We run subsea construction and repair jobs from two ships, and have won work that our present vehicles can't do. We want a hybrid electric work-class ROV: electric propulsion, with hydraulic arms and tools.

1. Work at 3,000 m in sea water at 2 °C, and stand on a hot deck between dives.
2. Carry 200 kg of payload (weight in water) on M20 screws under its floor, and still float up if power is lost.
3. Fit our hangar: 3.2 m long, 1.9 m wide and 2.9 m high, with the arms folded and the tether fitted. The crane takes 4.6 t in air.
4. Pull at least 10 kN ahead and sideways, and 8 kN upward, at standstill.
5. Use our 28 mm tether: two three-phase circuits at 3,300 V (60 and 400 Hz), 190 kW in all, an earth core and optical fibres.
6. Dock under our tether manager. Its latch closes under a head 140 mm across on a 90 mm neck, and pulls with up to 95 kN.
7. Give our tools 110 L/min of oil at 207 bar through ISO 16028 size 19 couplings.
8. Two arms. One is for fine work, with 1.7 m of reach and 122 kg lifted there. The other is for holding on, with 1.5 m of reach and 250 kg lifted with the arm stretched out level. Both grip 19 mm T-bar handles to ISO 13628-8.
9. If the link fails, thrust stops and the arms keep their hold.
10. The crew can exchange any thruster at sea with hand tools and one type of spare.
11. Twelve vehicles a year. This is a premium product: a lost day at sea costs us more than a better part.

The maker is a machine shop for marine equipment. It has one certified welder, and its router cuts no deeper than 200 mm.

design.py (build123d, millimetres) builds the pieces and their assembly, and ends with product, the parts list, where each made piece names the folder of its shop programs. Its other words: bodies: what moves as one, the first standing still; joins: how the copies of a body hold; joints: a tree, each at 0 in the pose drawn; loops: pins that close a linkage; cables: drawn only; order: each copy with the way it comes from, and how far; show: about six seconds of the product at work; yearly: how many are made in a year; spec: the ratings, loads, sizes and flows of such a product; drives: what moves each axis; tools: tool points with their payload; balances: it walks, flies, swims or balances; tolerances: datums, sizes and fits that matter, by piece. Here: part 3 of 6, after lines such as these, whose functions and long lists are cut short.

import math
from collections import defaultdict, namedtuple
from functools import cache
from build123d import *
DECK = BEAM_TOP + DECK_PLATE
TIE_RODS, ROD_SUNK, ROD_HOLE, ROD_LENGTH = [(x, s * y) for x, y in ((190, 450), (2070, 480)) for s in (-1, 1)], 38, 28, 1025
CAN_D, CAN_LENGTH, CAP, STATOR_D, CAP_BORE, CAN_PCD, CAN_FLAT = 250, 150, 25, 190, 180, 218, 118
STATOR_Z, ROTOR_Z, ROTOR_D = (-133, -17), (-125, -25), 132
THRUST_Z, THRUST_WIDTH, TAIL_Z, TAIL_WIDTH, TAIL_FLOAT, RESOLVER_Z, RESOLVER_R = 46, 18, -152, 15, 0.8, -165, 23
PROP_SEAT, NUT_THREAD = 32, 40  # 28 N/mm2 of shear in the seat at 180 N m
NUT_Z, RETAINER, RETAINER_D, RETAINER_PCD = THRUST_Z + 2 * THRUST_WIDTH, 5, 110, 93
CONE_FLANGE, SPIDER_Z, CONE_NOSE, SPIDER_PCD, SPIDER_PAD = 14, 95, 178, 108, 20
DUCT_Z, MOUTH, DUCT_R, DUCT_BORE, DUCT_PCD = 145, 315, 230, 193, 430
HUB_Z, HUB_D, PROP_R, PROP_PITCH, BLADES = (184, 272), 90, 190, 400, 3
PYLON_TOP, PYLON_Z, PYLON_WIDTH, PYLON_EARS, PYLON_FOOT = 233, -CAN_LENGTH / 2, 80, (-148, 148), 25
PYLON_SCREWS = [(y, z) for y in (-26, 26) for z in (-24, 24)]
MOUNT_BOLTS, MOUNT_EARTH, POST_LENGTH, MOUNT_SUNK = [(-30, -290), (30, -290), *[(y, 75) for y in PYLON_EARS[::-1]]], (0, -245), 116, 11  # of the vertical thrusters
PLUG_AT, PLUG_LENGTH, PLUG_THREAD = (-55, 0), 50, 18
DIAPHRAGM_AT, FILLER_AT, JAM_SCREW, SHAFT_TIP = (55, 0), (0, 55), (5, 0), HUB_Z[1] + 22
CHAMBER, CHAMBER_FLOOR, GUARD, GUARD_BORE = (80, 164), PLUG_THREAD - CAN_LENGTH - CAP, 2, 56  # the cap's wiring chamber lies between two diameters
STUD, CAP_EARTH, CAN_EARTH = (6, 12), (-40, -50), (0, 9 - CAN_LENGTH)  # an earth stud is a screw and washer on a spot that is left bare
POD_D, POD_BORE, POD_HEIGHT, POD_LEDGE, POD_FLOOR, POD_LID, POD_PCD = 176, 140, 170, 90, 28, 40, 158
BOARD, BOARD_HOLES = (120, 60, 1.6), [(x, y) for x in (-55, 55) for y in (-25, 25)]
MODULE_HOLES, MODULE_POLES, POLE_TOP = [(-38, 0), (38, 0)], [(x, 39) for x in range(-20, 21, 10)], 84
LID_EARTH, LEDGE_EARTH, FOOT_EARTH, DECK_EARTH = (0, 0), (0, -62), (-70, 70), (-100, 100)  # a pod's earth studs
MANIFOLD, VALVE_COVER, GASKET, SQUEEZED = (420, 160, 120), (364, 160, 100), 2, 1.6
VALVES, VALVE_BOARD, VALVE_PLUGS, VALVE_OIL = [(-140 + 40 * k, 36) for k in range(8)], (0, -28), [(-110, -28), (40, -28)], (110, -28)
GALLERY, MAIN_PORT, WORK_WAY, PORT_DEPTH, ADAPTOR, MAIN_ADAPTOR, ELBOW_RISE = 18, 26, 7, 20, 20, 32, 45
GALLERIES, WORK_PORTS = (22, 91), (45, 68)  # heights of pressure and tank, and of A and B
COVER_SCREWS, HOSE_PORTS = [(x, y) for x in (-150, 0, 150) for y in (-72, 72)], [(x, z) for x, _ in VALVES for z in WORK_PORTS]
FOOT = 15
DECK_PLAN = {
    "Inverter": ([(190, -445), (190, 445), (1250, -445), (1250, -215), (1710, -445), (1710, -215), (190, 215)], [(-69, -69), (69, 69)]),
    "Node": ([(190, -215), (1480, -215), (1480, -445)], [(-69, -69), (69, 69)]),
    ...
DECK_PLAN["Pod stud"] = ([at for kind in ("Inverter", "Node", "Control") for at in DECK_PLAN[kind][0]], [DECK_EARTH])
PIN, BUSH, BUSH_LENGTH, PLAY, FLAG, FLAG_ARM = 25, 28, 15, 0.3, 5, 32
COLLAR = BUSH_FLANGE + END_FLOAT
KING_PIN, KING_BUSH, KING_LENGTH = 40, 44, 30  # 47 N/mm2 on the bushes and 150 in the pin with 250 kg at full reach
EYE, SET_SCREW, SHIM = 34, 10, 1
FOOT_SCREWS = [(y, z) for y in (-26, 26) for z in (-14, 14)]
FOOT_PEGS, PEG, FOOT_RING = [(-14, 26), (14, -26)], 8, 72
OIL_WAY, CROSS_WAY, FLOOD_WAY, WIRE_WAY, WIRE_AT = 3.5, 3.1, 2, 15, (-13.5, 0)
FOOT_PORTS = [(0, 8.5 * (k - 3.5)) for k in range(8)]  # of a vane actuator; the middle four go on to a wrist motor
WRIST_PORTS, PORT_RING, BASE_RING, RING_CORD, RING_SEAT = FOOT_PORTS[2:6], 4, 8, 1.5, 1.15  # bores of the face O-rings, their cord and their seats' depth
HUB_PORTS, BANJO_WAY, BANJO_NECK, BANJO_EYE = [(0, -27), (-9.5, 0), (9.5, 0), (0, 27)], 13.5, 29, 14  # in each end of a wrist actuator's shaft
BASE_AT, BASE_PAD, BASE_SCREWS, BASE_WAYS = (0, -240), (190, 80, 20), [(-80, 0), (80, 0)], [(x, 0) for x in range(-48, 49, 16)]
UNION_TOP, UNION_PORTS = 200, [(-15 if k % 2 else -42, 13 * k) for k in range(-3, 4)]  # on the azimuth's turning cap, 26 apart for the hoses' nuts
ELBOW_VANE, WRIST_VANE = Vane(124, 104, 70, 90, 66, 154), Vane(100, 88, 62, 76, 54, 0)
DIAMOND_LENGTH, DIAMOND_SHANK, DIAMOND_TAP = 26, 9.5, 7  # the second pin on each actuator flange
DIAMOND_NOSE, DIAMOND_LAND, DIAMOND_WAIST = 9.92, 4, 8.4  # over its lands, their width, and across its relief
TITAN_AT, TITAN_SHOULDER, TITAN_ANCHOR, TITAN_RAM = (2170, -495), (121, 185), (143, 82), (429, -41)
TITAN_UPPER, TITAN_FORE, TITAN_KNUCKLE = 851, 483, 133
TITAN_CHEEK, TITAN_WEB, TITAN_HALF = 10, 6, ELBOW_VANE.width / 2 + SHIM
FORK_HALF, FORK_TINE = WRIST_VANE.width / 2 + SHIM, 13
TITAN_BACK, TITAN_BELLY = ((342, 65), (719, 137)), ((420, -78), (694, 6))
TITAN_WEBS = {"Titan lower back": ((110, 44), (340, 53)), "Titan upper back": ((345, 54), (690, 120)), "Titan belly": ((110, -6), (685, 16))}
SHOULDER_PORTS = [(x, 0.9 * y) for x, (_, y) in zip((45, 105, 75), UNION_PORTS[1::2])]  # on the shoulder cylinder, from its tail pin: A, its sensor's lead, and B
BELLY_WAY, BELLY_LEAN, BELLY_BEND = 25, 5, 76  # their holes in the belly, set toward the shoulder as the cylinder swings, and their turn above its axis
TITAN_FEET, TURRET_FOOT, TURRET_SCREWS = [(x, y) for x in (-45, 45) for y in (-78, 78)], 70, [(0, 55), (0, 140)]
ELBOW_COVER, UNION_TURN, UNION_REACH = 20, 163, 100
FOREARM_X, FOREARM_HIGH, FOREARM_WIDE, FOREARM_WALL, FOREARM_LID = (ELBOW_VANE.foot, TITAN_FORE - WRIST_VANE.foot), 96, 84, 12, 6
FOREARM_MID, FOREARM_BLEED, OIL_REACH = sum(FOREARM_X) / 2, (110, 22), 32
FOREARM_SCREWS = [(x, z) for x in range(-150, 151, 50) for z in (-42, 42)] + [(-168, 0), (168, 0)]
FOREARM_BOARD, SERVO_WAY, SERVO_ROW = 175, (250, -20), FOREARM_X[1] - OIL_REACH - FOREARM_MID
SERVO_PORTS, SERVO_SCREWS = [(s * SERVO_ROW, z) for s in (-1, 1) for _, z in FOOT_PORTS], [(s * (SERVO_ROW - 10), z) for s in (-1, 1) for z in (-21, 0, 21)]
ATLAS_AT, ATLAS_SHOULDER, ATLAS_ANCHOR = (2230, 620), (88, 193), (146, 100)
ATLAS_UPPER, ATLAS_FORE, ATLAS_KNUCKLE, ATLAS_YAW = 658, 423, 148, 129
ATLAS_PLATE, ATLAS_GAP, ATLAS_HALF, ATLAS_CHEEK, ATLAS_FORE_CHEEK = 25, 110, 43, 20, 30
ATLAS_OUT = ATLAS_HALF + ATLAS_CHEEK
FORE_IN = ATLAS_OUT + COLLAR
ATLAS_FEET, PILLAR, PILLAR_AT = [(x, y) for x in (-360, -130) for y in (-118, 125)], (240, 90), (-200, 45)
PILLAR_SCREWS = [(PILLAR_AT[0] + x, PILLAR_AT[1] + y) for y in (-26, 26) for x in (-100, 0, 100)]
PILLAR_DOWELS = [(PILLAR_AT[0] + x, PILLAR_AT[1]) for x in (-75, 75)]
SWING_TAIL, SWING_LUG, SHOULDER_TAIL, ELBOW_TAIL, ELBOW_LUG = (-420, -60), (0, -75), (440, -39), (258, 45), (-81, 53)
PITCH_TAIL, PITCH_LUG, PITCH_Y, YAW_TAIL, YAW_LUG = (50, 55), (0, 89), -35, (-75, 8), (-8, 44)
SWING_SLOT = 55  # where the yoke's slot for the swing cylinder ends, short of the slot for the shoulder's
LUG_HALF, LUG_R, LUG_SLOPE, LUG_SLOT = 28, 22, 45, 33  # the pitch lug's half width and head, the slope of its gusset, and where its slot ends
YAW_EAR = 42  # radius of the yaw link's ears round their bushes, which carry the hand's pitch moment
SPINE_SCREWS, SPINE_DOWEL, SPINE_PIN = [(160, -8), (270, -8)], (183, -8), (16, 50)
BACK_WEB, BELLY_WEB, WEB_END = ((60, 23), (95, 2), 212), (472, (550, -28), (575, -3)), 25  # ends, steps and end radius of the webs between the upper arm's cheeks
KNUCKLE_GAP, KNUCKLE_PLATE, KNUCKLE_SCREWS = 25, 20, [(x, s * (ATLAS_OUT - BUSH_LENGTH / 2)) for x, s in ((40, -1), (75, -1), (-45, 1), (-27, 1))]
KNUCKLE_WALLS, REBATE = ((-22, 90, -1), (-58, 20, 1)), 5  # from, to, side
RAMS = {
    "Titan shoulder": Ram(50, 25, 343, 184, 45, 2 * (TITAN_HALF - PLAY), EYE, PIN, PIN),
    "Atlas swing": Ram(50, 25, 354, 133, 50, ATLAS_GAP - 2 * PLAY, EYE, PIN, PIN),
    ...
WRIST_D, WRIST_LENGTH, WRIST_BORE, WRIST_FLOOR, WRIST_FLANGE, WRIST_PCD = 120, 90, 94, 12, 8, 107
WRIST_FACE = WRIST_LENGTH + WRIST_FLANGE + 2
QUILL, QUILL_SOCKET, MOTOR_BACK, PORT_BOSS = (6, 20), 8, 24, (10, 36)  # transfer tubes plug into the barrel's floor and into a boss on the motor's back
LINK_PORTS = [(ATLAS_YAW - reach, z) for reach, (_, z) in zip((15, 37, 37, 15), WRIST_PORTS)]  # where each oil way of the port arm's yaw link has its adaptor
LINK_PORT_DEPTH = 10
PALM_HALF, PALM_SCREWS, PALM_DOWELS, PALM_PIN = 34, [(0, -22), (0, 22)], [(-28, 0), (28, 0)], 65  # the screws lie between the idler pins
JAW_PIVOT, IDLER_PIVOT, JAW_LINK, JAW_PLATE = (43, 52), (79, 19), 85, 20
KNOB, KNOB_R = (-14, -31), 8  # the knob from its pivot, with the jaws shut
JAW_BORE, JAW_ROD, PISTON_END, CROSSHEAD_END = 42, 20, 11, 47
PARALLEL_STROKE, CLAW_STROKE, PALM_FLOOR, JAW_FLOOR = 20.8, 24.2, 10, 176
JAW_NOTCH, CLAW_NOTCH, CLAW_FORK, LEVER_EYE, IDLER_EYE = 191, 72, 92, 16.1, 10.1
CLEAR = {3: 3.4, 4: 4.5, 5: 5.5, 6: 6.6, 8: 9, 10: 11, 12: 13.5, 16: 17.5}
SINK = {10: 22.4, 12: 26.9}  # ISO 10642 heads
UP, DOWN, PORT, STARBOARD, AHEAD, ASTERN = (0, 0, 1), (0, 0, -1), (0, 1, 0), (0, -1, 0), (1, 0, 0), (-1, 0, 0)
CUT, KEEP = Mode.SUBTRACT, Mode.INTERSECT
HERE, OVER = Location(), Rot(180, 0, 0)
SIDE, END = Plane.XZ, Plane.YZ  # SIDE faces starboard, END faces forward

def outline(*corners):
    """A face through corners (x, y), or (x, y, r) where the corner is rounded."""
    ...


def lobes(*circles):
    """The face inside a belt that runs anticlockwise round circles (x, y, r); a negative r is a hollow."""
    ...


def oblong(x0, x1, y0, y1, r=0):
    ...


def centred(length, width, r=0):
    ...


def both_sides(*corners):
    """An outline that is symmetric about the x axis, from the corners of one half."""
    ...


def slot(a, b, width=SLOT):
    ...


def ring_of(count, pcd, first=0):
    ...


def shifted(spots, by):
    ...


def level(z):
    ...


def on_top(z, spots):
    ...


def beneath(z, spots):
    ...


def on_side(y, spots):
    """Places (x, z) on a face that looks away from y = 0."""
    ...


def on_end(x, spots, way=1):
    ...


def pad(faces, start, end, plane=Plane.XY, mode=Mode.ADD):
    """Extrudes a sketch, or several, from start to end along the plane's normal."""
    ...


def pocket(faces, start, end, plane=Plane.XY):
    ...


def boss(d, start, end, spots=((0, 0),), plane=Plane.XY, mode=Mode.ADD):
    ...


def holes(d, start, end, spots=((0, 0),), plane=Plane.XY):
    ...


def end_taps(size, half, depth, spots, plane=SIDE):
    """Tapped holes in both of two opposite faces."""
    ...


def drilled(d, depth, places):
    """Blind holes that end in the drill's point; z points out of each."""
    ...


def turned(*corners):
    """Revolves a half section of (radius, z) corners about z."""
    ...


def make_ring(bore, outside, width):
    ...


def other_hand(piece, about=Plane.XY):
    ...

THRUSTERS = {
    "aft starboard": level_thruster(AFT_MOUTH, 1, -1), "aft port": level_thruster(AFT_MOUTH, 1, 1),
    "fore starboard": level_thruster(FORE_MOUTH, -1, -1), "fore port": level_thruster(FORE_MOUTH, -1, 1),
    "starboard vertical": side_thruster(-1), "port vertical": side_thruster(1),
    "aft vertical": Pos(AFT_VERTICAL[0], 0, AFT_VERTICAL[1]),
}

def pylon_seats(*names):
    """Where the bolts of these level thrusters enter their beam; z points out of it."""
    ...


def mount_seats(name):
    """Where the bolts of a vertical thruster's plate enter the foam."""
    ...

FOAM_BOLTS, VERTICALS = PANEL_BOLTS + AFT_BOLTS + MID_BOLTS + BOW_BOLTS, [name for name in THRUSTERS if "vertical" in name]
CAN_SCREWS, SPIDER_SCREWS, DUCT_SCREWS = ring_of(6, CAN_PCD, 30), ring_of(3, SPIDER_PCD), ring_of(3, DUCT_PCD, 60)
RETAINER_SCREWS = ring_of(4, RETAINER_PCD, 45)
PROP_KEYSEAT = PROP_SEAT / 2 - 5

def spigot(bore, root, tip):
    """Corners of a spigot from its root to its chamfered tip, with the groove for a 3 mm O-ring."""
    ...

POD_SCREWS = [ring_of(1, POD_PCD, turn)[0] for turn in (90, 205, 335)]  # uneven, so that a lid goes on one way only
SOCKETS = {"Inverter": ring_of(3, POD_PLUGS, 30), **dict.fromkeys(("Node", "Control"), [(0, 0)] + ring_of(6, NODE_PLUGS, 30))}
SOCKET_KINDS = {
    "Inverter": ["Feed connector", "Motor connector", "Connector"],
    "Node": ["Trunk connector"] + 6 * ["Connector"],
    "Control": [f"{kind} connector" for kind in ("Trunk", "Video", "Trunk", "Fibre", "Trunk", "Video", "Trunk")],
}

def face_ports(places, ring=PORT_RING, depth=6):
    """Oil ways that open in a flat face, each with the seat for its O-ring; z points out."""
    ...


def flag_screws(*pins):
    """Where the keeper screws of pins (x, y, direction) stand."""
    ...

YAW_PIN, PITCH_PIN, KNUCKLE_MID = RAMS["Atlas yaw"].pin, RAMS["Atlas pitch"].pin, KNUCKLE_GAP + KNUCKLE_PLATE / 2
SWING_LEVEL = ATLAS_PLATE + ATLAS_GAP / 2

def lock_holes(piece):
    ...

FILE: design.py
def make_barrel(ram):
    floor, front = ram.tail_pin / 2 + 16, ram.closed - ram.neck
    with BuildPart() as barrel:
        boss(ram.bore + 9, floor - 10, front, plane=END)
        boss(ram.tail_pin + 17, ram.offset - ram.tail / 2, ram.offset + ram.tail / 2, plane=SIDE)
        holes(ram.tail_pin + 0.05, -ram.tail, ram.tail, plane=SIDE)  # the bore of its bushes
        holes(ram.bore, floor, floor + 20 + ram.stroke, plane=END)
        holes(ram.rod + 0.1, floor, front, plane=END)
    return barrel.part


def make_rod(ram):
    piston = ram.tail_pin / 2 + 16 - ram.closed
    with BuildPart() as rod:
        boss(ram.rod, piston, -ram.pin / 2 - 2, plane=END)
        boss(ram.bore - 0.1, piston, piston + 20, plane=END)
        boss(ram.pin + 18, -ram.eye / 2 - 0.1, ram.eye / 2 + 0.1, plane=SIDE)
        holes(ram.pin + 0.05, -ram.eye, ram.eye, plane=SIDE)  # the bore of its bush
    return rod.part


def make_vane_case(vane):
    half = FOREARM_WIDE / 2 + 1
    with BuildPart() as case:
        boss(vane.d, -half, half, plane=SIDE)
        pad(centred(FOREARM_WIDE, min(vane.d - 16, FOREARM_HIGH), 10), 0, vane.foot, END)
        holes(40.1, -half, half, plane=SIDE)
        end_taps(vane.hub + 0.1, vane.width / 2, 22.1, [(0, 0)])
        holes(10, vane.foot - 18, vane.foot, FOOT_SCREWS, END)
        add(END.offset(vane.foot - 1.55) * make_ring(FOOT_RING - 0.6, FOOT_RING + 5, 1.55), mode=CUT)  # one O-ring runs round screws, pegs and ports
        boss(PEG - 0.04, vane.foot, vane.foot + 8, FOOT_PEGS, END)
        chamfer(case.edges().group_by(Axis.X)[-1], 1)
        face_ports(on_end(vane.foot, FOOT_PORTS))
    return case.part


def vane_screws(vane):
    return ring_of(4, vane.pcd, 45 + vane.turn)


def vane_dowels(vane):
    return ring_of(2, vane.pcd, vane.turn)


def make_vane_shaft(vane):
    half = vane.width / 2
    with BuildPart() as shaft:
        boss(40, -half, half, plane=SIDE)
        for s in (-1, 1):
            boss(vane.hub, s * (half - 22), s * half, plane=SIDE)
        chamfer([edge for edge in shaft.edges() if abs(edge.center().Y) > half - 0.01], 1)  # leads it into its fork
        if vane == ELBOW_VANE:  # the ports of its rotary union and slip ring
            pad(both_sides((UNION_REACH - 17, half - 9), (0, half - 9), (0, half), (UNION_REACH, half)), -11, 11, Plane(Rot(0, -UNION_TURN, 0)))
        else:
            end_taps(8, half, 10, HUB_PORTS)
        end_taps(10, half, 20, vane_screws(vane) + vane_dowels(vane))
    return shaft.part


def vane_shim(vane):
    """The actuator enters its fork with 1 mm to spare on each side; these are lapped to the measured gaps and slid in after it."""
    with BuildPart() as shim:
        boss(vane.hub - 2, 0, SHIM)
        holes(CLEAR[10], 0, SHIM, vane_screws(vane) + vane_dowels(vane))
        if vane == WRIST_VANE:
            holes(BANJO_WAY, 0, SHIM, HUB_PORTS)
    return shim.part


def make_elbow_shim():
    return vane_shim(ELBOW_VANE)


def make_wrist_shim():
    return vane_shim(WRIST_VANE)


# ======== Starboard arm: titanium, seven functions
def make_azimuth_post():
    """Its foot runs out into the subplate of the base valve block, and is drilled from there to the rotary union."""
    with BuildPart() as post:
        turned((0, 0), (108, 0), (108, FOOT), (55, FOOT), (55, 34.9), (35, 34.9), (35, 165.1), (50, 165.1), (50, 175, 4), (0, 175))
        pad([Pos(*BASE_AT) * centred(*BASE_PAD[:2], 10), oblong(-27, 27, BASE_AT[1], 0)], 0, BASE_PAD[2])
        holes(CLEAR[16], 0, FOOT, TITAN_FEET)
        holes(10, 0, BASE_PAD[2], shifted(BASE_SCREWS, BASE_AT))
        holes(BASE_RING - 0.5, BASE_PAD[2] / 2, BASE_PAD[2], shifted(BASE_WAYS, BASE_AT))
    return post.part


def make_azimuth_case():
    with BuildPart() as case:
        boss(146, 35, 165)
        pad(oblong(0, TURRET_FOOT, -50, 50), 35, 165)
        pocket(oblong(TURRET_FOOT, 80, -50, 50), 35, 165)
        boss(130, 165, UNION_TOP)  # rotary union and slip ring
        boss(16, UNION_TOP, UNION_TOP + ADAPTOR, UNION_PORTS)
        holes(70.1, 35, 165)
        holes(102, 165, 176)
        holes(16, TURRET_FOOT - 30, TURRET_FOOT, TURRET_SCREWS, END)
    return case.part


def bushed(spot, half):
    """A pivot bore with a seat for a bush at each end."""
    holes(PIN, -half, half, [spot], SIDE)
    end_taps(BUSH, half, BUSH_LENGTH, [spot])


def make_titan_yoke():
    half = TITAN_HALF - COLLAR
    with BuildPart() as yoke:
        pad(outline((TURRET_FOOT, 35), (135, 35, 30), (176, 70, 30), (155, 222, 35), (90, 222, 35), (TURRET_FOOT, 168)), -half, half, SIDE)
        pocket(oblong(TURRET_FOOT + 20, 200, 0, 250), -EYE / 2 - PLAY, EYE / 2 + PLAY, SIDE)
        bushed(TITAN_SHOULDER, half)
        holes(PIN, -half, half, [TITAN_ANCHOR], SIDE)
        holes(CLEAR[16], TURRET_FOOT, TURRET_FOOT + 20, TURRET_SCREWS, END)
        lock_holes("Titan yoke")
    return yoke.part


TITAN_PINS = [(0, 0, 0), (*TITAN_RAM, 150)]


@cache
def make_titan_cheek_outer():
    with BuildPart() as cheek:
        pad(lobes((0, 0, 52), (TITAN_BELLY[0][0], TITAN_BELLY[0][1] + 60, 60), (TITAN_BELLY[1][0], TITAN_BELLY[1][1] - 22, -20), (TITAN_UPPER, 0, 62),
                  (TITAN_BACK[1][0], TITAN_BACK[1][1] - 22, 20), (TITAN_BACK[0][0] - 20, TITAN_BACK[0][1] + 200, -200)), 0, TITAN_CHEEK)
        pocket([outline((150, -42, 4.5), (388, -56, 8), (386, -18, 8), (368, -2, 8), (150, -30, 4.5)), outline((90, -30, 8), (358, 5, 5), (324, 48, 8), (90, 40, 8)),
                outline((334, 49, 5), (368, 8, 8), (452, 20, 8), (478, 72, 5)), outline((378, 1, 4.5), (394, -14, 6), (464, -20, 4.5), (448, 11, 8)),
                outline((475, -38, 12), (570, -10, 12), (600, 92, 12), (490, 72, 12), (463, 14, 12)),
                outline((590, -4, 12), (665, 20, 12), (690, 108, 12), (620, 96, 12))], TITAN_CHEEK - 1.5, TITAN_CHEEK)
        holes(PIN, 0, TITAN_CHEEK, [p[:2] for p in TITAN_PINS])
        holes(8, 0, TITAN_CHEEK, flag_screws(*TITAN_PINS))
        holes(CLEAR[10], 0, TITAN_CHEEK, shifted(vane_screws(ELBOW_VANE), (TITAN_UPPER, 0)))
        holes(10, 0, TITAN_CHEEK, shifted(vane_dowels(ELBOW_VANE), (TITAN_UPPER, 0)))
    return cheek.part


def make_titan_cheek_inner():
    return other_hand(make_titan_cheek_outer())

def titan_web(name, ways=()):
    with BuildPart() as web:
        pad(oblong(0, round(math.dist(*TITAN_WEBS[name])), -TITAN_HALF, TITAN_HALF), -TITAN_WEB / 2, TITAN_WEB / 2)
        if ways:
            holes(BELLY_WAY, -TITAN_WEB / 2, TITAN_WEB / 2, ways)
    return web.part


def make_titan_lower_back():
    return titan_web("Titan lower back")


def make_titan_upper_back():
    return titan_web("Titan upper back")


def make_titan_belly():
    """It runs above the shoulder cylinder, and with the two backs closes the upper arm's box against the azimuth's torque."""
    tail = TITAN_RAM[0] - BELLY_LEAN - TITAN_WEBS["Titan belly"][0][0]
    return titan_web("Titan belly", [(tail - x, y) for x, y in SHOULDER_PORTS])


@cache
def make_elbow_cover():
    block = outline((-11, -54, 8), (150, -54, 8), (150, 12), (-11, 12, 14))
    with BuildPart() as cover:
        pad(both_sides((150, 54, 8), (-54, 54, 54)), 0, 5)
        with BuildSketch(level(5)) as step:
            add([both_sides((55, 43, 8), (-43, 43, 43)), block])
            fillet([step.vertices().sort_by_distance(nook)[0] for nook in ((55, 12), (-11, -42))], 3)
        extrude(amount=5)
        boss(22, 5, 10, [(78, 37), (120, 37)])
        pad(block, 5, ELBOW_COVER)
        holes(CLEAR[10], 0, 10, ring_of(4, ELBOW_VANE.pcd, 45))
        holes(18, 10, ELBOW_COVER, ring_of(1, ELBOW_VANE.pcd, -45))
        holes(CLEAR[6], 10, ELBOW_COVER, [(42, -20), (82, -20)])
    return cover.part


def make_elbow_cover_inner():
    return other_hand(make_elbow_cover(), SIDE)


def make_titan_forearm():
    (x0, x1), half, high = FOREARM_X, FOREARM_WIDE / 2, FOREARM_HIGH / 2
    with BuildPart() as forearm:
        pad(oblong(x0, x1, -high, high, 4), -half, half, SIDE)
        for s in (-1, 1):
            pocket(oblong(x0 + FOOT, x1 - FOOT, FOREARM_WALL - high, high - FOREARM_WALL, 11), s * 4, s * half, SIDE)
        pocket(Pos(FOREARM_BOARD, 0) * centred(98, 62, 11), -4, 4, SIDE)  # room under the board
        holes(CLEAR[12], -4, 4, [SERVO_WAY], SIDE)
        holes(3, -4, 4, shifted(BOARD_HOLES, (FOREARM_BOARD, 0)), SIDE)
        holes(5, -4, 4, shifted(SERVO_SCREWS, (FOREARM_MID, 0)), SIDE)
        end_taps(5, half, 12, shifted(FOREARM_SCREWS, (FOREARM_MID, 0)))
        for x in (x0, x1 - FOOT):
            holes(CLEAR[10], x, x + FOOT, FOOT_SCREWS, END)
            holes(WIRE_WAY, x, x + FOOT, [WIRE_AT], END)
        for x, way in ((x0, 1), (x1, -1)):  # oil ways run in the web from each actuator's foot to the servo block
            holes(OIL_WAY, x, x + way * (OIL_REACH + 2), FOOT_PORTS, END)
        holes(CROSS_WAY, -4, 0, shifted(SERVO_PORTS, (FOREARM_MID, 0)), SIDE)
        holes(PEG, x0, x0 + 2 * FOOT, FOOT_PEGS, END)
        holes(PEG, x1 - 2 * FOOT, x1, [(y, -z) for y, z in FOOT_PEGS], END)
        holes(12, high - FOREARM_WALL, high, [FOREARM_BLEED])  # ISO 9974 M12 port, to fill and bleed it
    return forearm.part


def make_forearm_cover():
    with BuildPart() as cover:
        pad(centred(FOREARM_X[1] - FOREARM_X[0], FOREARM_HIGH, 4), 0, FOREARM_LID)
        pocket(both_sides((-135, 12, 6), (-113, 33, 6), (113, 33, 6), (135, 12, 6)), FOREARM_LID - 0.8, FOREARM_LID)
        pocket(slot((-86, 0), (86, 0), 36), FOREARM_LID - 1.5, FOREARM_LID)
        holes(CLEAR[5], 0, FOREARM_LID, FOREARM_SCREWS)
    return cover.part


def make_forearm_gasket():
    length = FOREARM_X[1] - FOREARM_X[0]
    with BuildPart() as sheet:
        pad(centred(length, FOREARM_HIGH, 4), 0, GASKET)
        pocket(centred(length - 2 * FOOT, FOREARM_HIGH - 2 * FOREARM_WALL, 11), 0, GASKET)
        holes(CLEAR[5], 0, GASKET, FOREARM_SCREWS)
    return sheet.part


def make_servo_block():
    """It lies on the forearm's web. Toward the wrist: A and B of pitch, yaw, roll and jaw; toward the elbow: its A and B, and three ways each for pressure and return."""
    end = SERVO_ROW + 6
    with BuildPart() as block:
        pad(both_sides((-end, 35, 2), (25 - end, 35), (35 - end, 28), (end - 35, 28), (end - 25, 35), (end, 35, 2)), 0, 20)
        pad([Pos(x, 0) * centred(32, 44, 3) for x in range(-80, 81, 40)], 20, 34)
        holes(CLEAR[5], 0, 9, SERVO_SCREWS)
        holes(9.5, 9, 20, SERVO_SCREWS)
        face_ports(beneath(0, SERVO_PORTS))
    return block.part


def make_banjo():
    """Its neck passes tine and shim, and seals on the actuator's shaft."""
    low, high = BANJO_NECK - 4.5, BANJO_NECK + 4.5
    with BuildPart() as banjo:
        turned((0, -8), (4, -8), (4, 0), (6, 0), (6, low), (BANJO_EYE / 2, low), (BANJO_EYE / 2, high), (0, high))
        pad(hexagon(12), high, high + 5)
        holes(OIL_WAY, -8, BANJO_NECK + 2)
    return banjo.part


def make_titan_knuckle():  # two forks at right angles
    gap, length = FORK_HALF, TITAN_KNUCKLE
    out, spots = gap + FORK_TINE, vane_screws(WRIST_VANE)
    with BuildPart() as knuckle:
        pad(both_sides((-42, 42, 42), (20, 42, 30), (55, out, 20), (length + 42, out), (length + 42, gap), (length - 56, gap, 11)), -out, out, SIDE)
        pad(both_sides((56, gap, 11), (-42, gap), (-42, out), (length - 55, out, 20), (length - 20, 42, 30), (length + 42, 42, 42)), -out, out, mode=KEEP)
        holes(CLEAR[10], -out, out, spots, SIDE)
        holes(CLEAR[10], -out, out, shifted(spots, (length, 0)))
        holes(BANJO_WAY, -out, out, HUB_PORTS, SIDE)
        holes(BANJO_WAY, -out, out, shifted(HUB_PORTS, (length, 0)))
        holes(10, -out, out, vane_dowels(WRIST_VANE), SIDE)
        holes(10, -out, out, shifted(vane_dowels(WRIST_VANE), (length, 0)))
    return knuckle.part


# ======== Port arm: aluminium, five cylinders
SWING_PINS = [(0, 0, 180), (*SWING_TAIL, 45)]
UPPER_PINS = [(0, 0, 0), (*SHOULDER_TAIL, 160), (*ELBOW_TAIL, 0)]
FORE_PINS = [(0, 0, -20), (*PITCH_TAIL, -10), (ATLAS_FORE, 0, 180)]


def make_atlas_sole():
    with BuildPart() as plate:
        pad(lobes((0, 0, 44), (*ATLAS_FEET[3], 22), (*ATLAS_FEET[1], 22), (*SWING_TAIL, 32), (*ATLAS_FEET[0], 22), (*ATLAS_FEET[2], 22)), 0, ATLAS_PLATE)
        holes(KING_PIN, 0, ATLAS_PLATE)
        holes(PIN, 0, ATLAS_PLATE, [SWING_TAIL])
        holes(CLEAR[16], 0, ATLAS_PLATE, ATLAS_FEET)
        holes(16, 0, ATLAS_PLATE, PILLAR_SCREWS)
        holes(20, 0, ATLAS_PLATE, PILLAR_DOWELS)
    return plate.part


def make_atlas_bridge():
    with BuildPart() as plate:
        pad(lobes((0, 0, 41), (*PILLAR_SCREWS[5], 28), (*PILLAR_SCREWS[3], 28), (*SWING_TAIL, 32)), 0, ATLAS_PLATE)
        holes(KING_PIN, 0, ATLAS_PLATE)
        holes(PIN, 0, ATLAS_PLATE, [SWING_TAIL])
        holes(8, 0, ATLAS_PLATE, flag_screws(*SWING_PINS))
        holes(CLEAR[16], 0, ATLAS_PLATE, PILLAR_SCREWS)
        holes(20, 0, ATLAS_PLATE, PILLAR_DOWELS)
    return plate.part


def make_atlas_pillar():
    with BuildPart() as pillar:
        pad(Pos(*PILLAR_AT) * centred(*PILLAR), 0, ATLAS_GAP)
        holes(CLEAR[16], 0, ATLAS_GAP, PILLAR_SCREWS)
        holes(20, 0, ATLAS_GAP, PILLAR_DOWELS)
    return pillar.part


def make_atlas_yoke():
    half, tall, gap, back = ATLAS_HALF - COLLAR, ATLAS_GAP / 2 - COLLAR, EYE / 2 + PLAY, -39
    low, high = SWING_LEVEL - tall, SWING_LEVEL + tall
    with BuildPart() as yoke:
        pad(outline((back, low), (125, low, 30), (186, 100, 30), (120, 230, 36), (50, 230, 36), (50, high, 11), (back, high), (back, SWING_LEVEL + gap),
                    (SWING_SLOT, SWING_LEVEL + gap, 11), (SWING_SLOT, SWING_LEVEL - gap, 11), (back, SWING_LEVEL - gap)), -half, 100, SIDE)
        pocket(oblong(28, 200, 0, 250), half, 100, SIDE)
        pocket(oblong(ATLAS_SHOULDER[0], 200, 0, 250), -gap, gap, SIDE)
        bushed(ATLAS_SHOULDER, half)
        holes(KING_BUSH, low, high)
        holes(PIN, -half, half, [ATLAS_ANCHOR], SIDE)
        holes(PIN, low, high, [SWING_LUG])
        lock_holes("Atlas yoke")
    return yoke.part


def cell(x0, x1, low, high):
    """A lightening pocket between two ribs; low and high are its edges at x0 and at x1."""
    return outline((x0, low[0], 9), (x1, low[1], 9), (x1, high[1], 9), (x0, high[0], 9))


def make_atlas_upper_arm():
    """Milled from one billet: a back web and a belly web join its cheeks against the swing's 3050 N m."""
    cells = [cell(60, 140, (-34, -39), (-4, -4)), cell(152, 232, (-40, -44), (4, 8)), cell(244, 316, (-45, -49), (18, 22)), cell(328, 392, (-50, -53), (56, 51)),
             cell(404, 500, (-6, -6), (50, 42)), cell(552, 618, (-40, -33), (37, 31))]
    (heel, back, back_end), (belly_start, toe, belly), start, end = BACK_WEB, BELLY_WEB, -70, ATLAS_UPPER + 70
    with BuildPart() as arm:
        pad(lobes((0, 0, 45), (*SHOULDER_TAIL, 32), (ATLAS_UPPER, 0, 42), (*ELBOW_TAIL, 32)), -ATLAS_OUT, ATLAS_OUT, SIDE)
        for x0, x1, low, high in ((start, heel[0], -80, 80), (start, back[0], -80, heel[1]), (start, belly_start, -80, back[1]), (back_end, belly_start, -80, 80),
                                  (back_end, end, belly[1], 80), (toe[0], end, -80, toe[1]), (belly[0], end, -80, 80)):  # room for yoke, cylinders and spine
            pocket(both_sides((x1, ATLAS_HALF, 11), (x0, ATLAS_HALF, WEB_END if x0 == back_end else 11)), low, high)
        pocket(cells, -ATLAS_OUT, 3 - ATLAS_OUT, SIDE)
        pocket(cells, ATLAS_OUT - 3, ATLAS_OUT, SIDE)
        holes(PIN, -ATLAS_OUT, ATLAS_OUT, [p[:2] for p in UPPER_PINS], SIDE)
        holes(BUSH, -ATLAS_OUT, ATLAS_OUT, [(ATLAS_UPPER, 0)], SIDE)
        holes(8, ATLAS_HALF, ATLAS_OUT, flag_screws(*UPPER_PINS), SIDE)
    return arm.part


def make_atlas_fore_cheek():
    cells = [cell(55, 135, (-28, -28), (24, 24)), cell(110, 185, (36, 14), (66, 58)), cell(195, 248, (-28, -28), (56, 50)), cell(294, 368, (-28, -28), (44, 35))]
    thick = ATLAS_FORE_CHEEK
    with BuildPart() as cheek:
        pad(lobes((0, 0, 42), (ATLAS_FORE, 0, 42), (*PITCH_TAIL, 32)), 0, thick)
        pocket(cells, 0, 5)
        pocket(cells, thick - 5, thick)
        holes(PIN, 0, thick, [p[:2] for p in FORE_PINS])
        holes(8, 0, thick, flag_screws(*FORE_PINS))
        holes(CLEAR[12], 0, thick, SPINE_SCREWS)
        holes(SPINE_PIN[0], 0, thick, [SPINE_DOWEL])
    return cheek.part


def make_atlas_spine():
    half, nose = FORE_IN, ATLAS_HALF - COLLAR
    with BuildPart() as spine:
        pad(lobes((0, 0, 36), (*SPINE_SCREWS[1], 27), (45, 60, -40), (*ELBOW_LUG, 24)), -half, half, SIDE)
        for s in (-1, 1):
            pocket(oblong(-110, 130, -50, 80), s * nose, s * half, SIDE)
        pocket(oblong(-130, 28, -EYE / 2 - PLAY, EYE / 2 + PLAY, 11), -50, 80)
        holes(PIN, -half, half, [(0, 0), ELBOW_LUG], SIDE)
        end_taps(12, half, 30, SPINE_SCREWS)
        holes(SPINE_PIN[0], -half, half, [SPINE_DOWEL], SIDE)  # with the elbow pin, the dowels take the 4680 N m: 13 kN each
        lock_holes("Atlas spine")
    return spine.part


def knuckle_plate(z0, z1):
    pad(outline((-22, -ATLAS_OUT), (95, -ATLAS_OUT), (182, -28, 28), (182, 28, 28), (60, ATLAS_OUT), (-60, ATLAS_OUT), (-97, 30, 15), (-97, -20, 15), (-22, -20, 11)), z0, z1)
    holes(PIN, z0, z1, [(ATLAS_KNUCKLE, 0)])
    holes(RAMS["Atlas yaw"].tail_pin, z0, z1, [YAW_TAIL])


def knuckle_walls(play=0):
    inner = ATLAS_OUT - BUSH_LENGTH - play
    return [outline((x0 - play, s * ATLAS_OUT), (x0 - play, s * inner, 5), (x1 + play, s * inner, 5), (x1 + play, s * ATLAS_OUT)) for x0, x1, s in KNUCKLE_WALLS]


def make_atlas_knuckle():
    """The pitch lug, the upper plate and the two bushed walls are one piece. A gusset ahead of the lug joins its two ears and leads the cylinder's push into the plate."""
    top, gap, crown = KNUCKLE_GAP + KNUCKLE_PLATE, RAMS["Atlas pitch"].eye / 2 + PLAY, PITCH_LUG[1] + LUG_R
    slope = math.radians(LUG_SLOPE)
    brow = LUG_R * math.tan(slope / 2)
    toe = brow + (crown - top) / math.tan(slope)
    with BuildPart() as knuckle:
        knuckle_plate(KNUCKLE_GAP, top)
        pad(knuckle_walls(), -KNUCKLE_GAP - REBATE, KNUCKLE_GAP)
        pad(outline((-LUG_R, KNUCKLE_GAP), (toe + 11, KNUCKLE_GAP), (toe + 11, top), (toe, top, 11), (brow, crown, LUG_R), (-LUG_R, crown, LUG_R)),
            -PITCH_Y - LUG_HALF, -PITCH_Y + LUG_HALF, SIDE)
        pocket(oblong(-60, LUG_SLOT, PITCH_Y - gap, PITCH_Y + gap, 11), top, 120)
        pocket(oblong(-60, 0, PITCH_Y - gap, PITCH_Y + gap, 11), KNUCKLE_GAP, top)
        holes(PITCH_PIN, 0, ATLAS_OUT, [PITCH_LUG], SIDE)
        holes(BUSH, -ATLAS_OUT, ATLAS_OUT, plane=SIDE)
        holes(8, -KNUCKLE_GAP - REBATE, -10, KNUCKLE_SCREWS)
        lock_holes("Atlas knuckle")
    return knuckle.part


def make_atlas_knuckle_cap():
    """The lower plate. Its rebates take the yaw pin's push off the screws."""
    with BuildPart() as cap:
        knuckle_plate(-KNUCKLE_GAP - KNUCKLE_PLATE, -KNUCKLE_GAP)
        pocket(knuckle_walls(play=0.03), -KNUCKLE_GAP - REBATE, -KNUCKLE_GAP)
        pocket(oblong(-30, 0, -ATLAS_OUT, BUSH_LENGTH - ATLAS_OUT + 0.03), -KNUCKLE_GAP - REBATE, -KNUCKLE_GAP)  # runs out astern
        holes(CLEAR[8], -KNUCKLE_GAP - KNUCKLE_PLATE, -KNUCKLE_GAP, KNUCKLE_SCREWS)
    return cap.part


def make_atlas_yaw_link():
    half, gap = KNUCKLE_GAP - COLLAR, RAMS["Atlas yaw"].eye / 2 + PLAY
    with BuildPart() as link:
        pad(outline((-YAW_EAR, -YAW_EAR, YAW_EAR), (ATLAS_YAW, -YAW_EAR), (ATLAS_YAW, YAW_EAR), (40, YAW_EAR, 30), (4, 63, 18), (-24, 63, 18), (-YAW_EAR, 20, YAW_EAR)), -half, half)
        pocket(oblong(-50, 34, -gap, gap, 9), -70, 70, SIDE)
        holes(BUSH, -half, half)
        holes(YAW_PIN, -half, half, [YAW_LUG])
        lock_holes("Atlas yaw link")
        holes(10, ATLAS_YAW - 18, ATLAS_YAW, FOOT_SCREWS, END)
        face_ports(on_end(ATLAS_YAW, WRIST_PORTS))
        for x, z in LINK_PORTS:
            holes(OIL_WAY, x - 2, ATLAS_YAW, [(0, z)], END)
            holes(CROSS_WAY, z, math.copysign(half, z), [(x, 0)])
            holes(10, math.copysign(half - LINK_PORT_DEPTH, z), math.copysign(half, z), [(x, 0)])  # ISO 9974 M10 ports
            drilled(9, LINK_PORT_DEPTH + 2, [(HERE if z > 0 else OVER) * Pos(x, 0, half)])
        pocket(slot(WIRE_AT, (-50, 0), 6), ATLAS_YAW - FLOOD_WAY, ATLAS_YAW, END)  # this wrist has no lead, and its barrel floods and drains here
    return link.part


# ======== Wrist and jaws
WRIST_SCREWS = ring_of(4, WRIST_PCD, 45)


def make_wrist_barrel():
    r, bore = WRIST_D / 2, WRIST_BORE / 2
    with BuildPart() as barrel:
        turned((0, 0), (r - 6, 0), (r, 6), (r, WRIST_LENGTH), (bore + 1, WRIST_LENGTH), (bore, WRIST_LENGTH - 1), (bore, WRIST_FLOOR), (0, WRIST_FLOOR))
        holes(CLEAR[10], 0, WRIST_FLOOR, FOOT_SCREWS)
        holes(WIRE_WAY, 0, WRIST_FLOOR, [WIRE_AT])
        holes(OIL_WAY, 0, WRIST_FLOOR, WRIST_PORTS)
        drilled(QUILL[0], QUILL_SOCKET, on_top(WRIST_FLOOR, WRIST_PORTS))
        holes(PEG, 0, WRIST_FLOOR, FOOT_PEGS)
        holes(5, WRIST_LENGTH - 16, WRIST_LENGTH, WRIST_SCREWS)
    return barrel.part


def make_wrist_motor():
    front, ports = WRIST_LENGTH + WRIST_FLANGE, MOTOR_BACK - QUILL_SOCKET
    with BuildPart() as case:
        turned((0, MOTOR_BACK), *spigot(WRIST_BORE, WRIST_LENGTH, MOTOR_BACK)[::-1], (WRIST_D / 2, WRIST_LENGTH), (WRIST_D / 2, front), (38.05, front),
               (38.05, 40.1), (42, 40.1), (42, 29.9), (0, 29.9))
        pad(centred(*PORT_BOSS, 2), ports, MOTOR_BACK)
        holes(QUILL[0], ports, MOTOR_BACK + 0.5, WRIST_PORTS)
        holes(CLEAR[5], WRIST_LENGTH, front, WRIST_SCREWS)
        holes(9.5, front - 5, front, WRIST_SCREWS)
    return case.part


def make_wrist_spindle():
    with BuildPart() as spindle:
        turned((0, 30), (41, 30), (41, 40), (38, 40), (38, WRIST_FACE), (JAW_ROD / 2 + 0.05, WRIST_FACE), (JAW_ROD / 2 + 0.05, 75), (JAW_BORE / 2, 75), (JAW_BORE / 2, 35.8), (0, 35.8))
        holes(10, WRIST_FACE - 18, WRIST_FACE, PALM_SCREWS + PALM_DOWELS)
    return spindle.part


def make_jaw_piston():
    end = WRIST_FACE + PISTON_END
    with BuildPart() as piston:
        turned((0, 36), (JAW_BORE / 2 - 0.05, 36), (JAW_BORE / 2 - 0.05, 50), (JAW_ROD / 2, 50), (JAW_ROD / 2, end), (0, end))
        holes(12, end - 22, end)
    return piston.part


def make_palm():
    gap = JAW_PLATE / 2 + 0.2
    with BuildPart() as palm:
        pad(both_sides((0, 42), (30, 72, 18), (56, 72, 18), (90, 30, 14)), -PALM_HALF, PALM_HALF)
        pocket(oblong(PALM_FLOOR, 100, -80, 80), -gap, gap)
        holes(16, -PALM_HALF, PALM_HALF, [(JAW_PIVOT[0], s * JAW_PIVOT[1]) for s in (-1, 1)])
        holes(10, -PALM_HALF, PALM_HALF, [(IDLER_PIVOT[0], s * IDLER_PIVOT[1]) for s in (-1, 1)])
        holes(JAW_ROD + 1, 0, PALM_FLOOR, plane=END)
        holes(10, 0, PALM_FLOOR, PALM_DOWELS, END)
        holes(CLEAR[10], 0, 100, PALM_SCREWS, END)
        holes(17, 30, 100, PALM_SCREWS, END)
    return palm.part


def make_crosshead():
    mid = JAW_PIVOT[0] + KNOB[0]
    near, far = mid - KNOB_R - 0.1, mid + KNOB_R + 0.1
    with BuildPart() as head:
        pad(both_sides((PISTON_END, 22.5), (near, 22.5), (near, 9, 5), (far, 9, 5), (far, 22.5), (CROSSHEAD_END, 22.5)), -JAW_PLATE / 2, JAW_PLATE / 2)
        holes(12.5, PISTON_END, CROSSHEAD_END, plane=END)
    return head.part


def jaw_lever(end):
    """The plan of a jaw lever about its pivot: the arm to its end, and the necked knob that the crosshead moves."""
    return lobes((0, 0, 17), (-19, -18, -5), (*KNOB, KNOB_R), (-1, -26, -5), end)


def make_jaw_lever():
    with BuildPart() as lever:
        pad(jaw_lever((JAW_LINK, 0, 11)), -JAW_PLATE / 2, JAW_PLATE / 2)
        holes(LEVER_EYE, -JAW_PLATE, JAW_PLATE)
        holes(IDLER_EYE, -JAW_PLATE, JAW_PLATE, [(JAW_LINK, 0)])
    return lever.part


def make_jaw_idler():
    with BuildPart() as idler:
        pad(slot((0, 0), (JAW_LINK, 0), 18), -JAW_PLATE / 2, JAW_PLATE / 2)
        holes(IDLER_EYE, -JAW_PLATE, JAW_PLATE, [(0, 0), (JAW_LINK, 0)])
    return idler.part


def make_parallel_jaw():
    gap = JAW_PLATE / 2 + 0.2
    with BuildPart() as jaw:
        pad(outline((113, 66, 12), (113, 38, 10), (151, 0.2), (227, 0.2), (227, 8, 3), (143, 66, 14)), -20, 20)
        pocket(oblong(100, JAW_FLOOR, -10, 80), -gap, gap)
        holes(10, -20, 20, shifted([JAW_PIVOT, IDLER_PIVOT], (JAW_LINK, 0)))
        holes(19, -20, 20, [(JAW_NOTCH, 0)])  # ISO 13628-8 T-bar handle
    return jaw.part


def make_claw():
    """Two prongs, set so that they pass between those of the same claw turned over."""
    shut, heel = 0.2 - JAW_PIVOT[1], 50
    prong = outline((heel, shut), (125, shut, 70), (168, -90, 4), (177, -83, 4), (140, -26, 90), (heel, 10))
    with BuildPart() as claw:
        pad(jaw_lever((66, -18, 13)), -JAW_PLATE / 2, JAW_PLATE / 2)
        pad(prong, -25.5, 25.5)
        fillet([e for e in claw.edges().filter_by(Axis.Z) if abs(e.center().X - heel) < 0.01 and e.length < JAW_PLATE + 1], 5)
        holes(19, -30, 30, [(CLAW_NOTCH, -JAW_PIVOT[1])])  # ISO 13628-8 T-bar handle
        pocket(oblong(CLAW_FORK, 200, -13.5, 0.5, 6.5), -20, 100, SIDE)
        pocket(oblong(CLAW_FORK, 200, -100, 20), 12.5, 30)
        holes(LEVER_EYE, -JAW_PLATE, JAW_PLATE)
    return claw.part


# ======== Standard parts
HEADS = {3: (5.5, 2.5), 5: (8.5, 4), 6: (10, 5), 8: (13, 6), 10: (16, 8), 12: (18, 10), 16: (24, 14)}  # ISO 4762: head, key
WASHERS = {6: (6.4, 12, 1.6), 10: (10.5, 20, 2), 16: (17, 30, 3)}  # ISO 7089


def hexagon(flats):
    return outline(*ring_of(6, flats / math.cos(math.pi / 6)))


def make_screw(d, length):
    with BuildPart() as screw:
        boss(d, -length, 0)
        boss(HEADS[d][0], 0, d)
        pocket(hexagon(HEADS[d][1]), d * 0.45, d)
    return screw.part


def make_button_screw():
    with BuildPart() as screw:
        turned((0, -16), (2.5, -16), (2.5, 0), (4.75, 0), (4.75, 0.8), (2, 2.75), (0, 2.75))
        pocket(hexagon(3), 1, 3)
    return screw.part


def make_countersunk_screw(d, length):
    with BuildPart() as screw:
        turned((0, -length), (d / 2, -length), (d / 2, (d - SINK[d]) / 2), (SINK[d] / 2, 0), (0, 0))
        pocket(hexagon(d - 4), -4, 0)
    return screw.part


def make_set_screw(length):
    with BuildPart() as screw:
        turned((0, -length), (2.4, -length), (3, 0.6 - length), (3, 0), (0, 0))
        pocket(hexagon(3), -3.5, 0)
    return screw.part


def make_knurled_pin(d, length):
    """The knurl at its outer end bites into the first wall that it passes."""
    r = d / 2
    with BuildPart() as pin:
        turned((0, -length), (r - 1, -length), (r, 1 - length), (r, -9), (r + 0.04, -8), (r + 0.04, 0), (0, 0))
    return pin.part


def make_pull_dowel(d, length, thread):
    """m6, with a thread in its outer end for the puller."""
    r = d / 2 + 0.006
    with BuildPart() as dowel:
        turned((0, -length), (d / 2 - 1, -length), (r, 1.5 - length), (r, 0), (thread / 2, 0), (thread / 2, -d), (0, -d))
    return dowel.part


def make_diamond_pin(d, thread):
    """An m6 shank with a thread for the puller. Its nose is relieved along x, toward the round dowel, and its two lands take the torque."""
    r, nose = d / 2 + 0.006, DIAMOND_NOSE / 2
    land = (DIAMOND_LAND / 2, math.sqrt(nose ** 2 - DIAMOND_LAND ** 2 / 4))
    relief = both_sides((DIAMOND_WAIST / 2, 0), land, (land[0], d), (d, d))
    with BuildPart() as pin:
        turned((0, -DIAMOND_LENGTH), (nose - 1, -DIAMOND_LENGTH), (nose, 1.5 - DIAMOND_LENGTH), (nose, -DIAMOND_SHANK), (r, 0.5 - DIAMOND_SHANK), (r, 0),
               (thread / 2, 0), (thread / 2, -DIAMOND_TAP), (0, -DIAMOND_TAP))
        pocket([relief, Rot(0, 0, 180) * relief], -DIAMOND_LENGTH, -DIAMOND_SHANK)
    return pin.part


def make_bearing_nut():
    with BuildPart() as nut:
        turned((NUT_THREAD / 2, 0), (25, 0), (29, 2.3), (29, 10), (NUT_THREAD / 2, 10))
        with PolarLocations(29, 4):
            Box(5, 6, 22, mode=CUT)
    return nut.part


def make_foam_bolt():
    with BuildPart() as bolt:
        boss(16, -60, 0)
        pad(hexagon(24), 0, 10)
    return bolt.part


def make_nut():
    with BuildPart() as nut:
        pad(hexagon(24), 0, 14.8)
        holes(16, 0, 14.8)
    return nut.part


def make_tie_rod():
    with BuildPart() as rod:
        boss(16, -ROD_LENGTH, 0)
    return rod.part


def make_o_ring(bore, cord=3):
    with BuildPart() as ring:
        Torus((bore + cord) / 2, cord / 2)
    return ring.part


# ======== Putting it together: where each copy goes, what it moves with, and the way it comes in
PLACES, BODIES = defaultdict(list), {"frame": []}
JOINS, JOINTS, LOOPS, DRIVES, TOOLS = [], [], [], [], []


def point(place, *offset):
    return [round(v, 3) for v in (place * Pos(*offset)).position]


def heading(place, way):
    return [round(v, 6) for v in (place * Pos(*way)).position - place.position]


def join(how, firsts, seconds):
    JOINS.extend([a, b, how] for a in firsts for b in seconds)


class Bench:
    """The vehicle, or a unit that is built aside. Places and ways are given in its own frame."""

    def __init__(self, name, at=HERE, body="frame"):
        self.name, self.at, self.body, self.steps = name, at, body, []

    def copy(self, piece, place, body=None):
        PLACES[piece].append(self.at * place)
        name = f"{piece}-{len(PLACES[piece])}"
        BODIES.setdefault(body or self.body, []).append(name)
        return name

    def step(self, names, come, travel):
        """come: the way from which they come, or a list of moves from their place outward."""
        way = {"path": [heading(self.at, move) for move in come]} if isinstance(come[0], tuple) else {"from": heading(self.at, come), "travel": travel}
        self.steps.append({"put": names, **(way if self.steps else {})})
        return names

    def put(self, piece, places=(HERE,), come=UP, travel=100, body=None):
        return self.step([self.copy(piece, place, body) for place in places], come, travel)

    def unit(self, parts, place=HERE, come=UP, travel=100):
        """A bought unit whose parts, {piece: body}, move on each other."""
        return self.step([self.copy(piece, place, body) for piece, body in parts.items()], come, travel)

    def fit(self, piece, places, travel=40, body=None):
        """Copies that come in along their own axes."""
        ways = defaultdict(list)
        for place in places:
            ways[tuple(heading(place, UP))].append(place)
        return [name for way, group in ways.items() for name in self.put(piece, group, way, travel, body)]

    def screw(self, d, length, places, body=None):
        return self.fit(f"Screw M{d}x{length}", places, length + 2 * d, body)

    def screw_on_washers(self, d, length, places, travel=40):
        self.fit(f"Washer M{d}", places, travel)
        return self.fit(f"Screw M{d}x{length}", [place * Pos(0, 0, WASHERS[d][2]) for place in places], max(travel, length + 2 * d))

    def seal_ports(self, piece, places, sunk=False, body=None):
        """O-rings between two faces; their seats are in the piece that follows, or sunk in the one that is there."""
        rise = RING_SEAT - RING_CORD / 2
        self.fit(piece, [place * Pos(0, 0, -rise if sunk else rise) for place in places], 50, body)

    def take(self, bench, come=UP, travel=300):
        self.steps.append({"group": bench.name, "steps": bench.steps})
        self.step(["@" + bench.name], come, travel)


def hinge(name, on, moves, place, axis, span=None):
    JOINTS.append({"name": name, "type": "hinge", "on": on, "moves": moves, "at": point(place), "axis": heading(place, axis), **({"range": list(span)} if span else {})})


def drive(joint, by, rated, peak, speed, holds=False):
    DRIVES.append({"joint": joint, "by": list(by), "rated": rated, "peak": peak, "speed": speed,
                   "brake": holds})  # lock valves hold the arms, and worms the camera; no joint has a friction brake

def build_thruster(name):
    """The cap's leads are plugged into the stator while it is held 150 off, and coil into its chamber as it closes."""
    at, spins = THRUSTERS[name], f"{name} propeller"
    unit, cone, can, cap = (Bench(f"{name} {part}", at) for part in ("thruster", "cone", "can", "cap"))
    shaft = unit.put("Thruster shaft", body=spins)
    for k in range(2):
        inner, _ = unit.unit({"Thrust bearing inner": spins, "Thrust bearing outer": None}, Pos(0, 0, THRUST_Z + k * THRUST_WIDTH), travel=260)
        join("press", [inner], shaft)
    unit.put("Bearing nut", [Pos(0, 0, NUT_Z)], travel=230, body=spins)
    nose = cone.put("Output cone")
    cone.put("Cone O-ring", [Pos(0, 0, -6)], DOWN, 20)
    unit.take(cone, UP, 320)
    unit.put("Bearing retainer", [Pos(0, 0, THRUST_Z - RETAINER)], DOWN, 230)
    unit.fit("Screw M5x16", beneath(THRUST_Z - RETAINER, RETAINER_SCREWS), 100)
    join("press", unit.put("Shaft seal", [Pos(0, 0, CONE_NOSE - 10)], travel=140), nose)
    join("press", unit.put("Rotor key", [Pos(15, 0, sum(ROTOR_Z) / 2)], AHEAD, 20, spins), shaft)
    rotor = unit.put("Rotor", [Pos(0, 0, ROTOR_Z[0])], DOWN, 160, spins)
    join("glue", rotor, shaft)  # retaining compound; the key carries the torque
    tail, _ = unit.unit({"Tail bearing inner": spins, "Tail bearing outer": None}, Pos(0, 0, TAIL_Z), DOWN, 40)
    join("press", [tail], shaft)
    join("glue", unit.put("Resolver rotor", [Pos(0, 0, RESOLVER_Z)], DOWN, 30, spins), shaft)  # retaining compound
    shell, stator = can.put("Motor can"), can.put("Stator", travel=150)
    join("glue", stator, shell)  # heat-conducting epoxy
    join("glue", can.put("Lead guard", [Pos(0, 0, STATOR_Z[0] - GUARD)], DOWN, 40), stator)
    unit.take(can, DOWN, 180)
    unit.screw(8, 30, on_top(CONE_FLANGE, CAN_SCREWS))
    join("glue", cap.put("Motor cap"), cap.put("Resolver stator", [Pos(0, 0, RESOLVER_Z)], travel=40))
    cap.put("Cap O-ring", [Pos(0, 0, 6 - CAN_LENGTH)], travel=20)
    cap.fit("Motor connector", beneath(-CAN_LENGTH - CAP, [PLUG_AT]))
    cap.screw_on_washers(*STUD, on_top(CHAMBER_FLOOR, [CAP_EARTH]))
    cap.fit("Thruster compensator", beneath(-CAN_LENGTH - CAP, [DIAPHRAGM_AT]))
    cap.fit("Port plug", beneath(-CAN_LENGTH - CAP, [FILLER_AT]))  # the motor takes 1.3 L of insulating oil
    unit.take(cap, DOWN, 50)
    unit.screw(8, 30, beneath(9 - CAN_LENGTH - CAP, CAN_SCREWS))
    unit.put("Duct spider", travel=220)
    unit.screw(8, 65, on_top(DUCT_Z, SPIDER_SCREWS))
    join("press", unit.put("Propeller key", [Pos(PROP_KEYSEAT, 0, sum(HUB_Z) / 2)], AHEAD, 20, spins), shaft)
    unit.put("Propeller", travel=130, body=spins)
    unit.put("Spinner", [Pos(0, 0, HUB_Z[1])], travel=40, body=spins)
    unit.fit("Set screw M6x20", on_top(SHAFT_TIP + 20, [JAM_SCREW]), body=spins)  # jams the spinner's thread
    unit.put("Duct", travel=190)
    unit.screw(10, 50, beneath(DUCT_Z - SPIDER_PAD, DUCT_SCREWS))
    unit.screw_on_washers(*STUD, on_end(CAN_FLAT, [CAN_EARTH]))
    screws = shifted(PYLON_SCREWS, (0, PYLON_Z))
    if name in VERTICALS:
        unit.put("Thruster post", [Pos(0, 0, PYLON_Z)], AHEAD)
        unit.put("Thruster plate", [END.offset(PYLON_TOP - PYLON_FOOT).location], AHEAD)
        unit.screw(10, 120, on_end(PYLON_TOP - MOUNT_SUNK, screws))
        unit.screw_on_washers(10, 20, on_end(PYLON_TOP - PYLON_FOOT, [MOUNT_EARTH], -1))
    else:
        unit.put("Pylon", [Pos(0, 0, PYLON_Z)], AHEAD)
        unit.fit("Screw M10x80", on_end(CAN_FLAT + 65, screws), 140)
    hinge(name, "frame", spins, at * Pos(0, 0, THRUST_Z), UP)
    drive(name, stator + rotor, 180, 260, 7800)  # 25 kW at 1300 rpm
    return unit


def bolt_thruster(bench, name):
    bench.take(build_thruster(name), heading(THRUSTERS[name], ASTERN), 700)
    if name in VERTICALS:
        bench.screw_on_washers(16, 70, [seat * Pos(0, 0, PYLON_FOOT) for seat in mount_seats(name)])
    else:
        bench.screw(16, 45, [seat * Pos(0, 0, PYLON_FOOT) for seat in pylon_seats(name)])


def deck_places(name):
    return on_top(DECK, DECK_PLAN[name][0])


def screw_down(name):
    places, feet = DECK_PLAN[name]
    ROV.fit("Screw M10x30", on_top(DECK + FOOT, [p for at in places for p in shifted(feet, at)]), 330)


POD_CONTENTS = {"Inverter": ("Power module", "Drive board"), "Node": (None, "Node board"), "Control": ("Vehicle computer", None)}


def build_pod(name, at, kind):
    """The lid's leads are plugged in while it is held 100 above the rim, and coil down as it closes."""
    pod, lid, (module, board) = Bench(name, at), Bench(f"{name} lid", at * Pos(0, 0, POD_HEIGHT)), POD_CONTENTS[kind]
    pod.put("Pod")
    pod.screw_on_washers(*STUD, on_top(FOOT, [FOOT_EARTH]), 170)
    if module:
        pod.put(module, [Pos(0, 0, POD_FLOOR)], travel=160)
        pod.fit("Screw M5x16", on_top(POD_FLOOR + 8, MODULE_HOLES), 160)
    if board:
        pod.put(board, [Pos(0, 0, POD_LEDGE)])
        pod.fit("Screw M3x8", on_top(POD_LEDGE + BOARD[2], BOARD_HOLES), 100)
    lid.put(f"{kind} lid")
    lid.put("Pod O-ring", [Pos(0, 0, -6)], DOWN, 20)
    for spot, connector in zip(SOCKETS[kind], SOCKET_KINDS[kind]):
        lid.fit(connector, on_top(POD_LID, [spot]))
    if kind == "Inverter":
        pod.screw_on_washers(*STUD, on_top(POD_LEDGE, [LEDGE_EARTH]), 100)
        lid.screw_on_washers(*STUD, beneath(-14, [LID_EARTH]))
    pod.take(lid, UP, 40)
    pod.screw(8, 55, on_top(POD_HEIGHT + POD_LID, POD_SCREWS))
    return pod


VALVE_PACKS = [place * Rot(0, 0, turn) for place, turn in zip(deck_places("Valve pack"), (180, 0))]
PACK_PORTS = (("Main elbow", (-1, 1), []), ("Main fitting", (1, 1), HOSE_PORTS[2:]))


def gallery_port(gallery, end):
    """Pressure (0) or tank (1) at one end of a manifold; x points up."""
    return Plane((end * MANIFOLD[0] / 2, VALVES[0][1], GALLERIES[gallery]), x_dir=UP, z_dir=(end, 0, 0)).location


def build_valve_pack(name, at, adaptor, ends, used):
    """ends: where pressure and tank are connected; used: the work ports that have hoses; the others are plugged until tools are fitted."""
    pack, cover, top = Bench(name, at), Bench(f"{name} cover", at * Pos(0, 0, MANIFOLD[2] + SQUEEZED)), MANIFOLD[2]
    pack.put("Manifold")
    pack.fit("Valve", on_top(top, VALVES[1:]), 70)
    pack.fit("Large valve", on_top(top, VALVES[:1]), 70)
    pack.put("Valve board", on_top(top, [VALVE_BOARD]))
    pack.screw(3, 8, on_top(top + BOARD[2], shifted(BOARD_HOLES, VALVE_BOARD)))
    pack.put("Valve gasket", [Pos(0, 0, top)])
    cover.put("Valve cover")
    cover.fit("Connector", on_top(VALVE_COVER[2], VALVE_PLUGS))
    cover.fit("Hose fitting", on_top(VALVE_COVER[2], [VALVE_OIL]))
    pack.take(cover, UP, 100)  # its leads are plugged into the board while it is held 180 up
    pack.screw(8, 120, on_top(top + SQUEEZED + VALVE_COVER[2], COVER_SCREWS))
    for gallery, end in enumerate(ends):
        pack.fit(adaptor, [gallery_port(gallery, end)])
        pack.fit("Main plug", [gallery_port(gallery, -end)])
    pack.fit("Small fitting", on_side(MANIFOLD[1] / 2, used), 20)
    pack.fit("Small plug", on_side(MANIFOLD[1] / 2, [port for port in HOSE_PORTS if port not in used]), 20)
    return pack
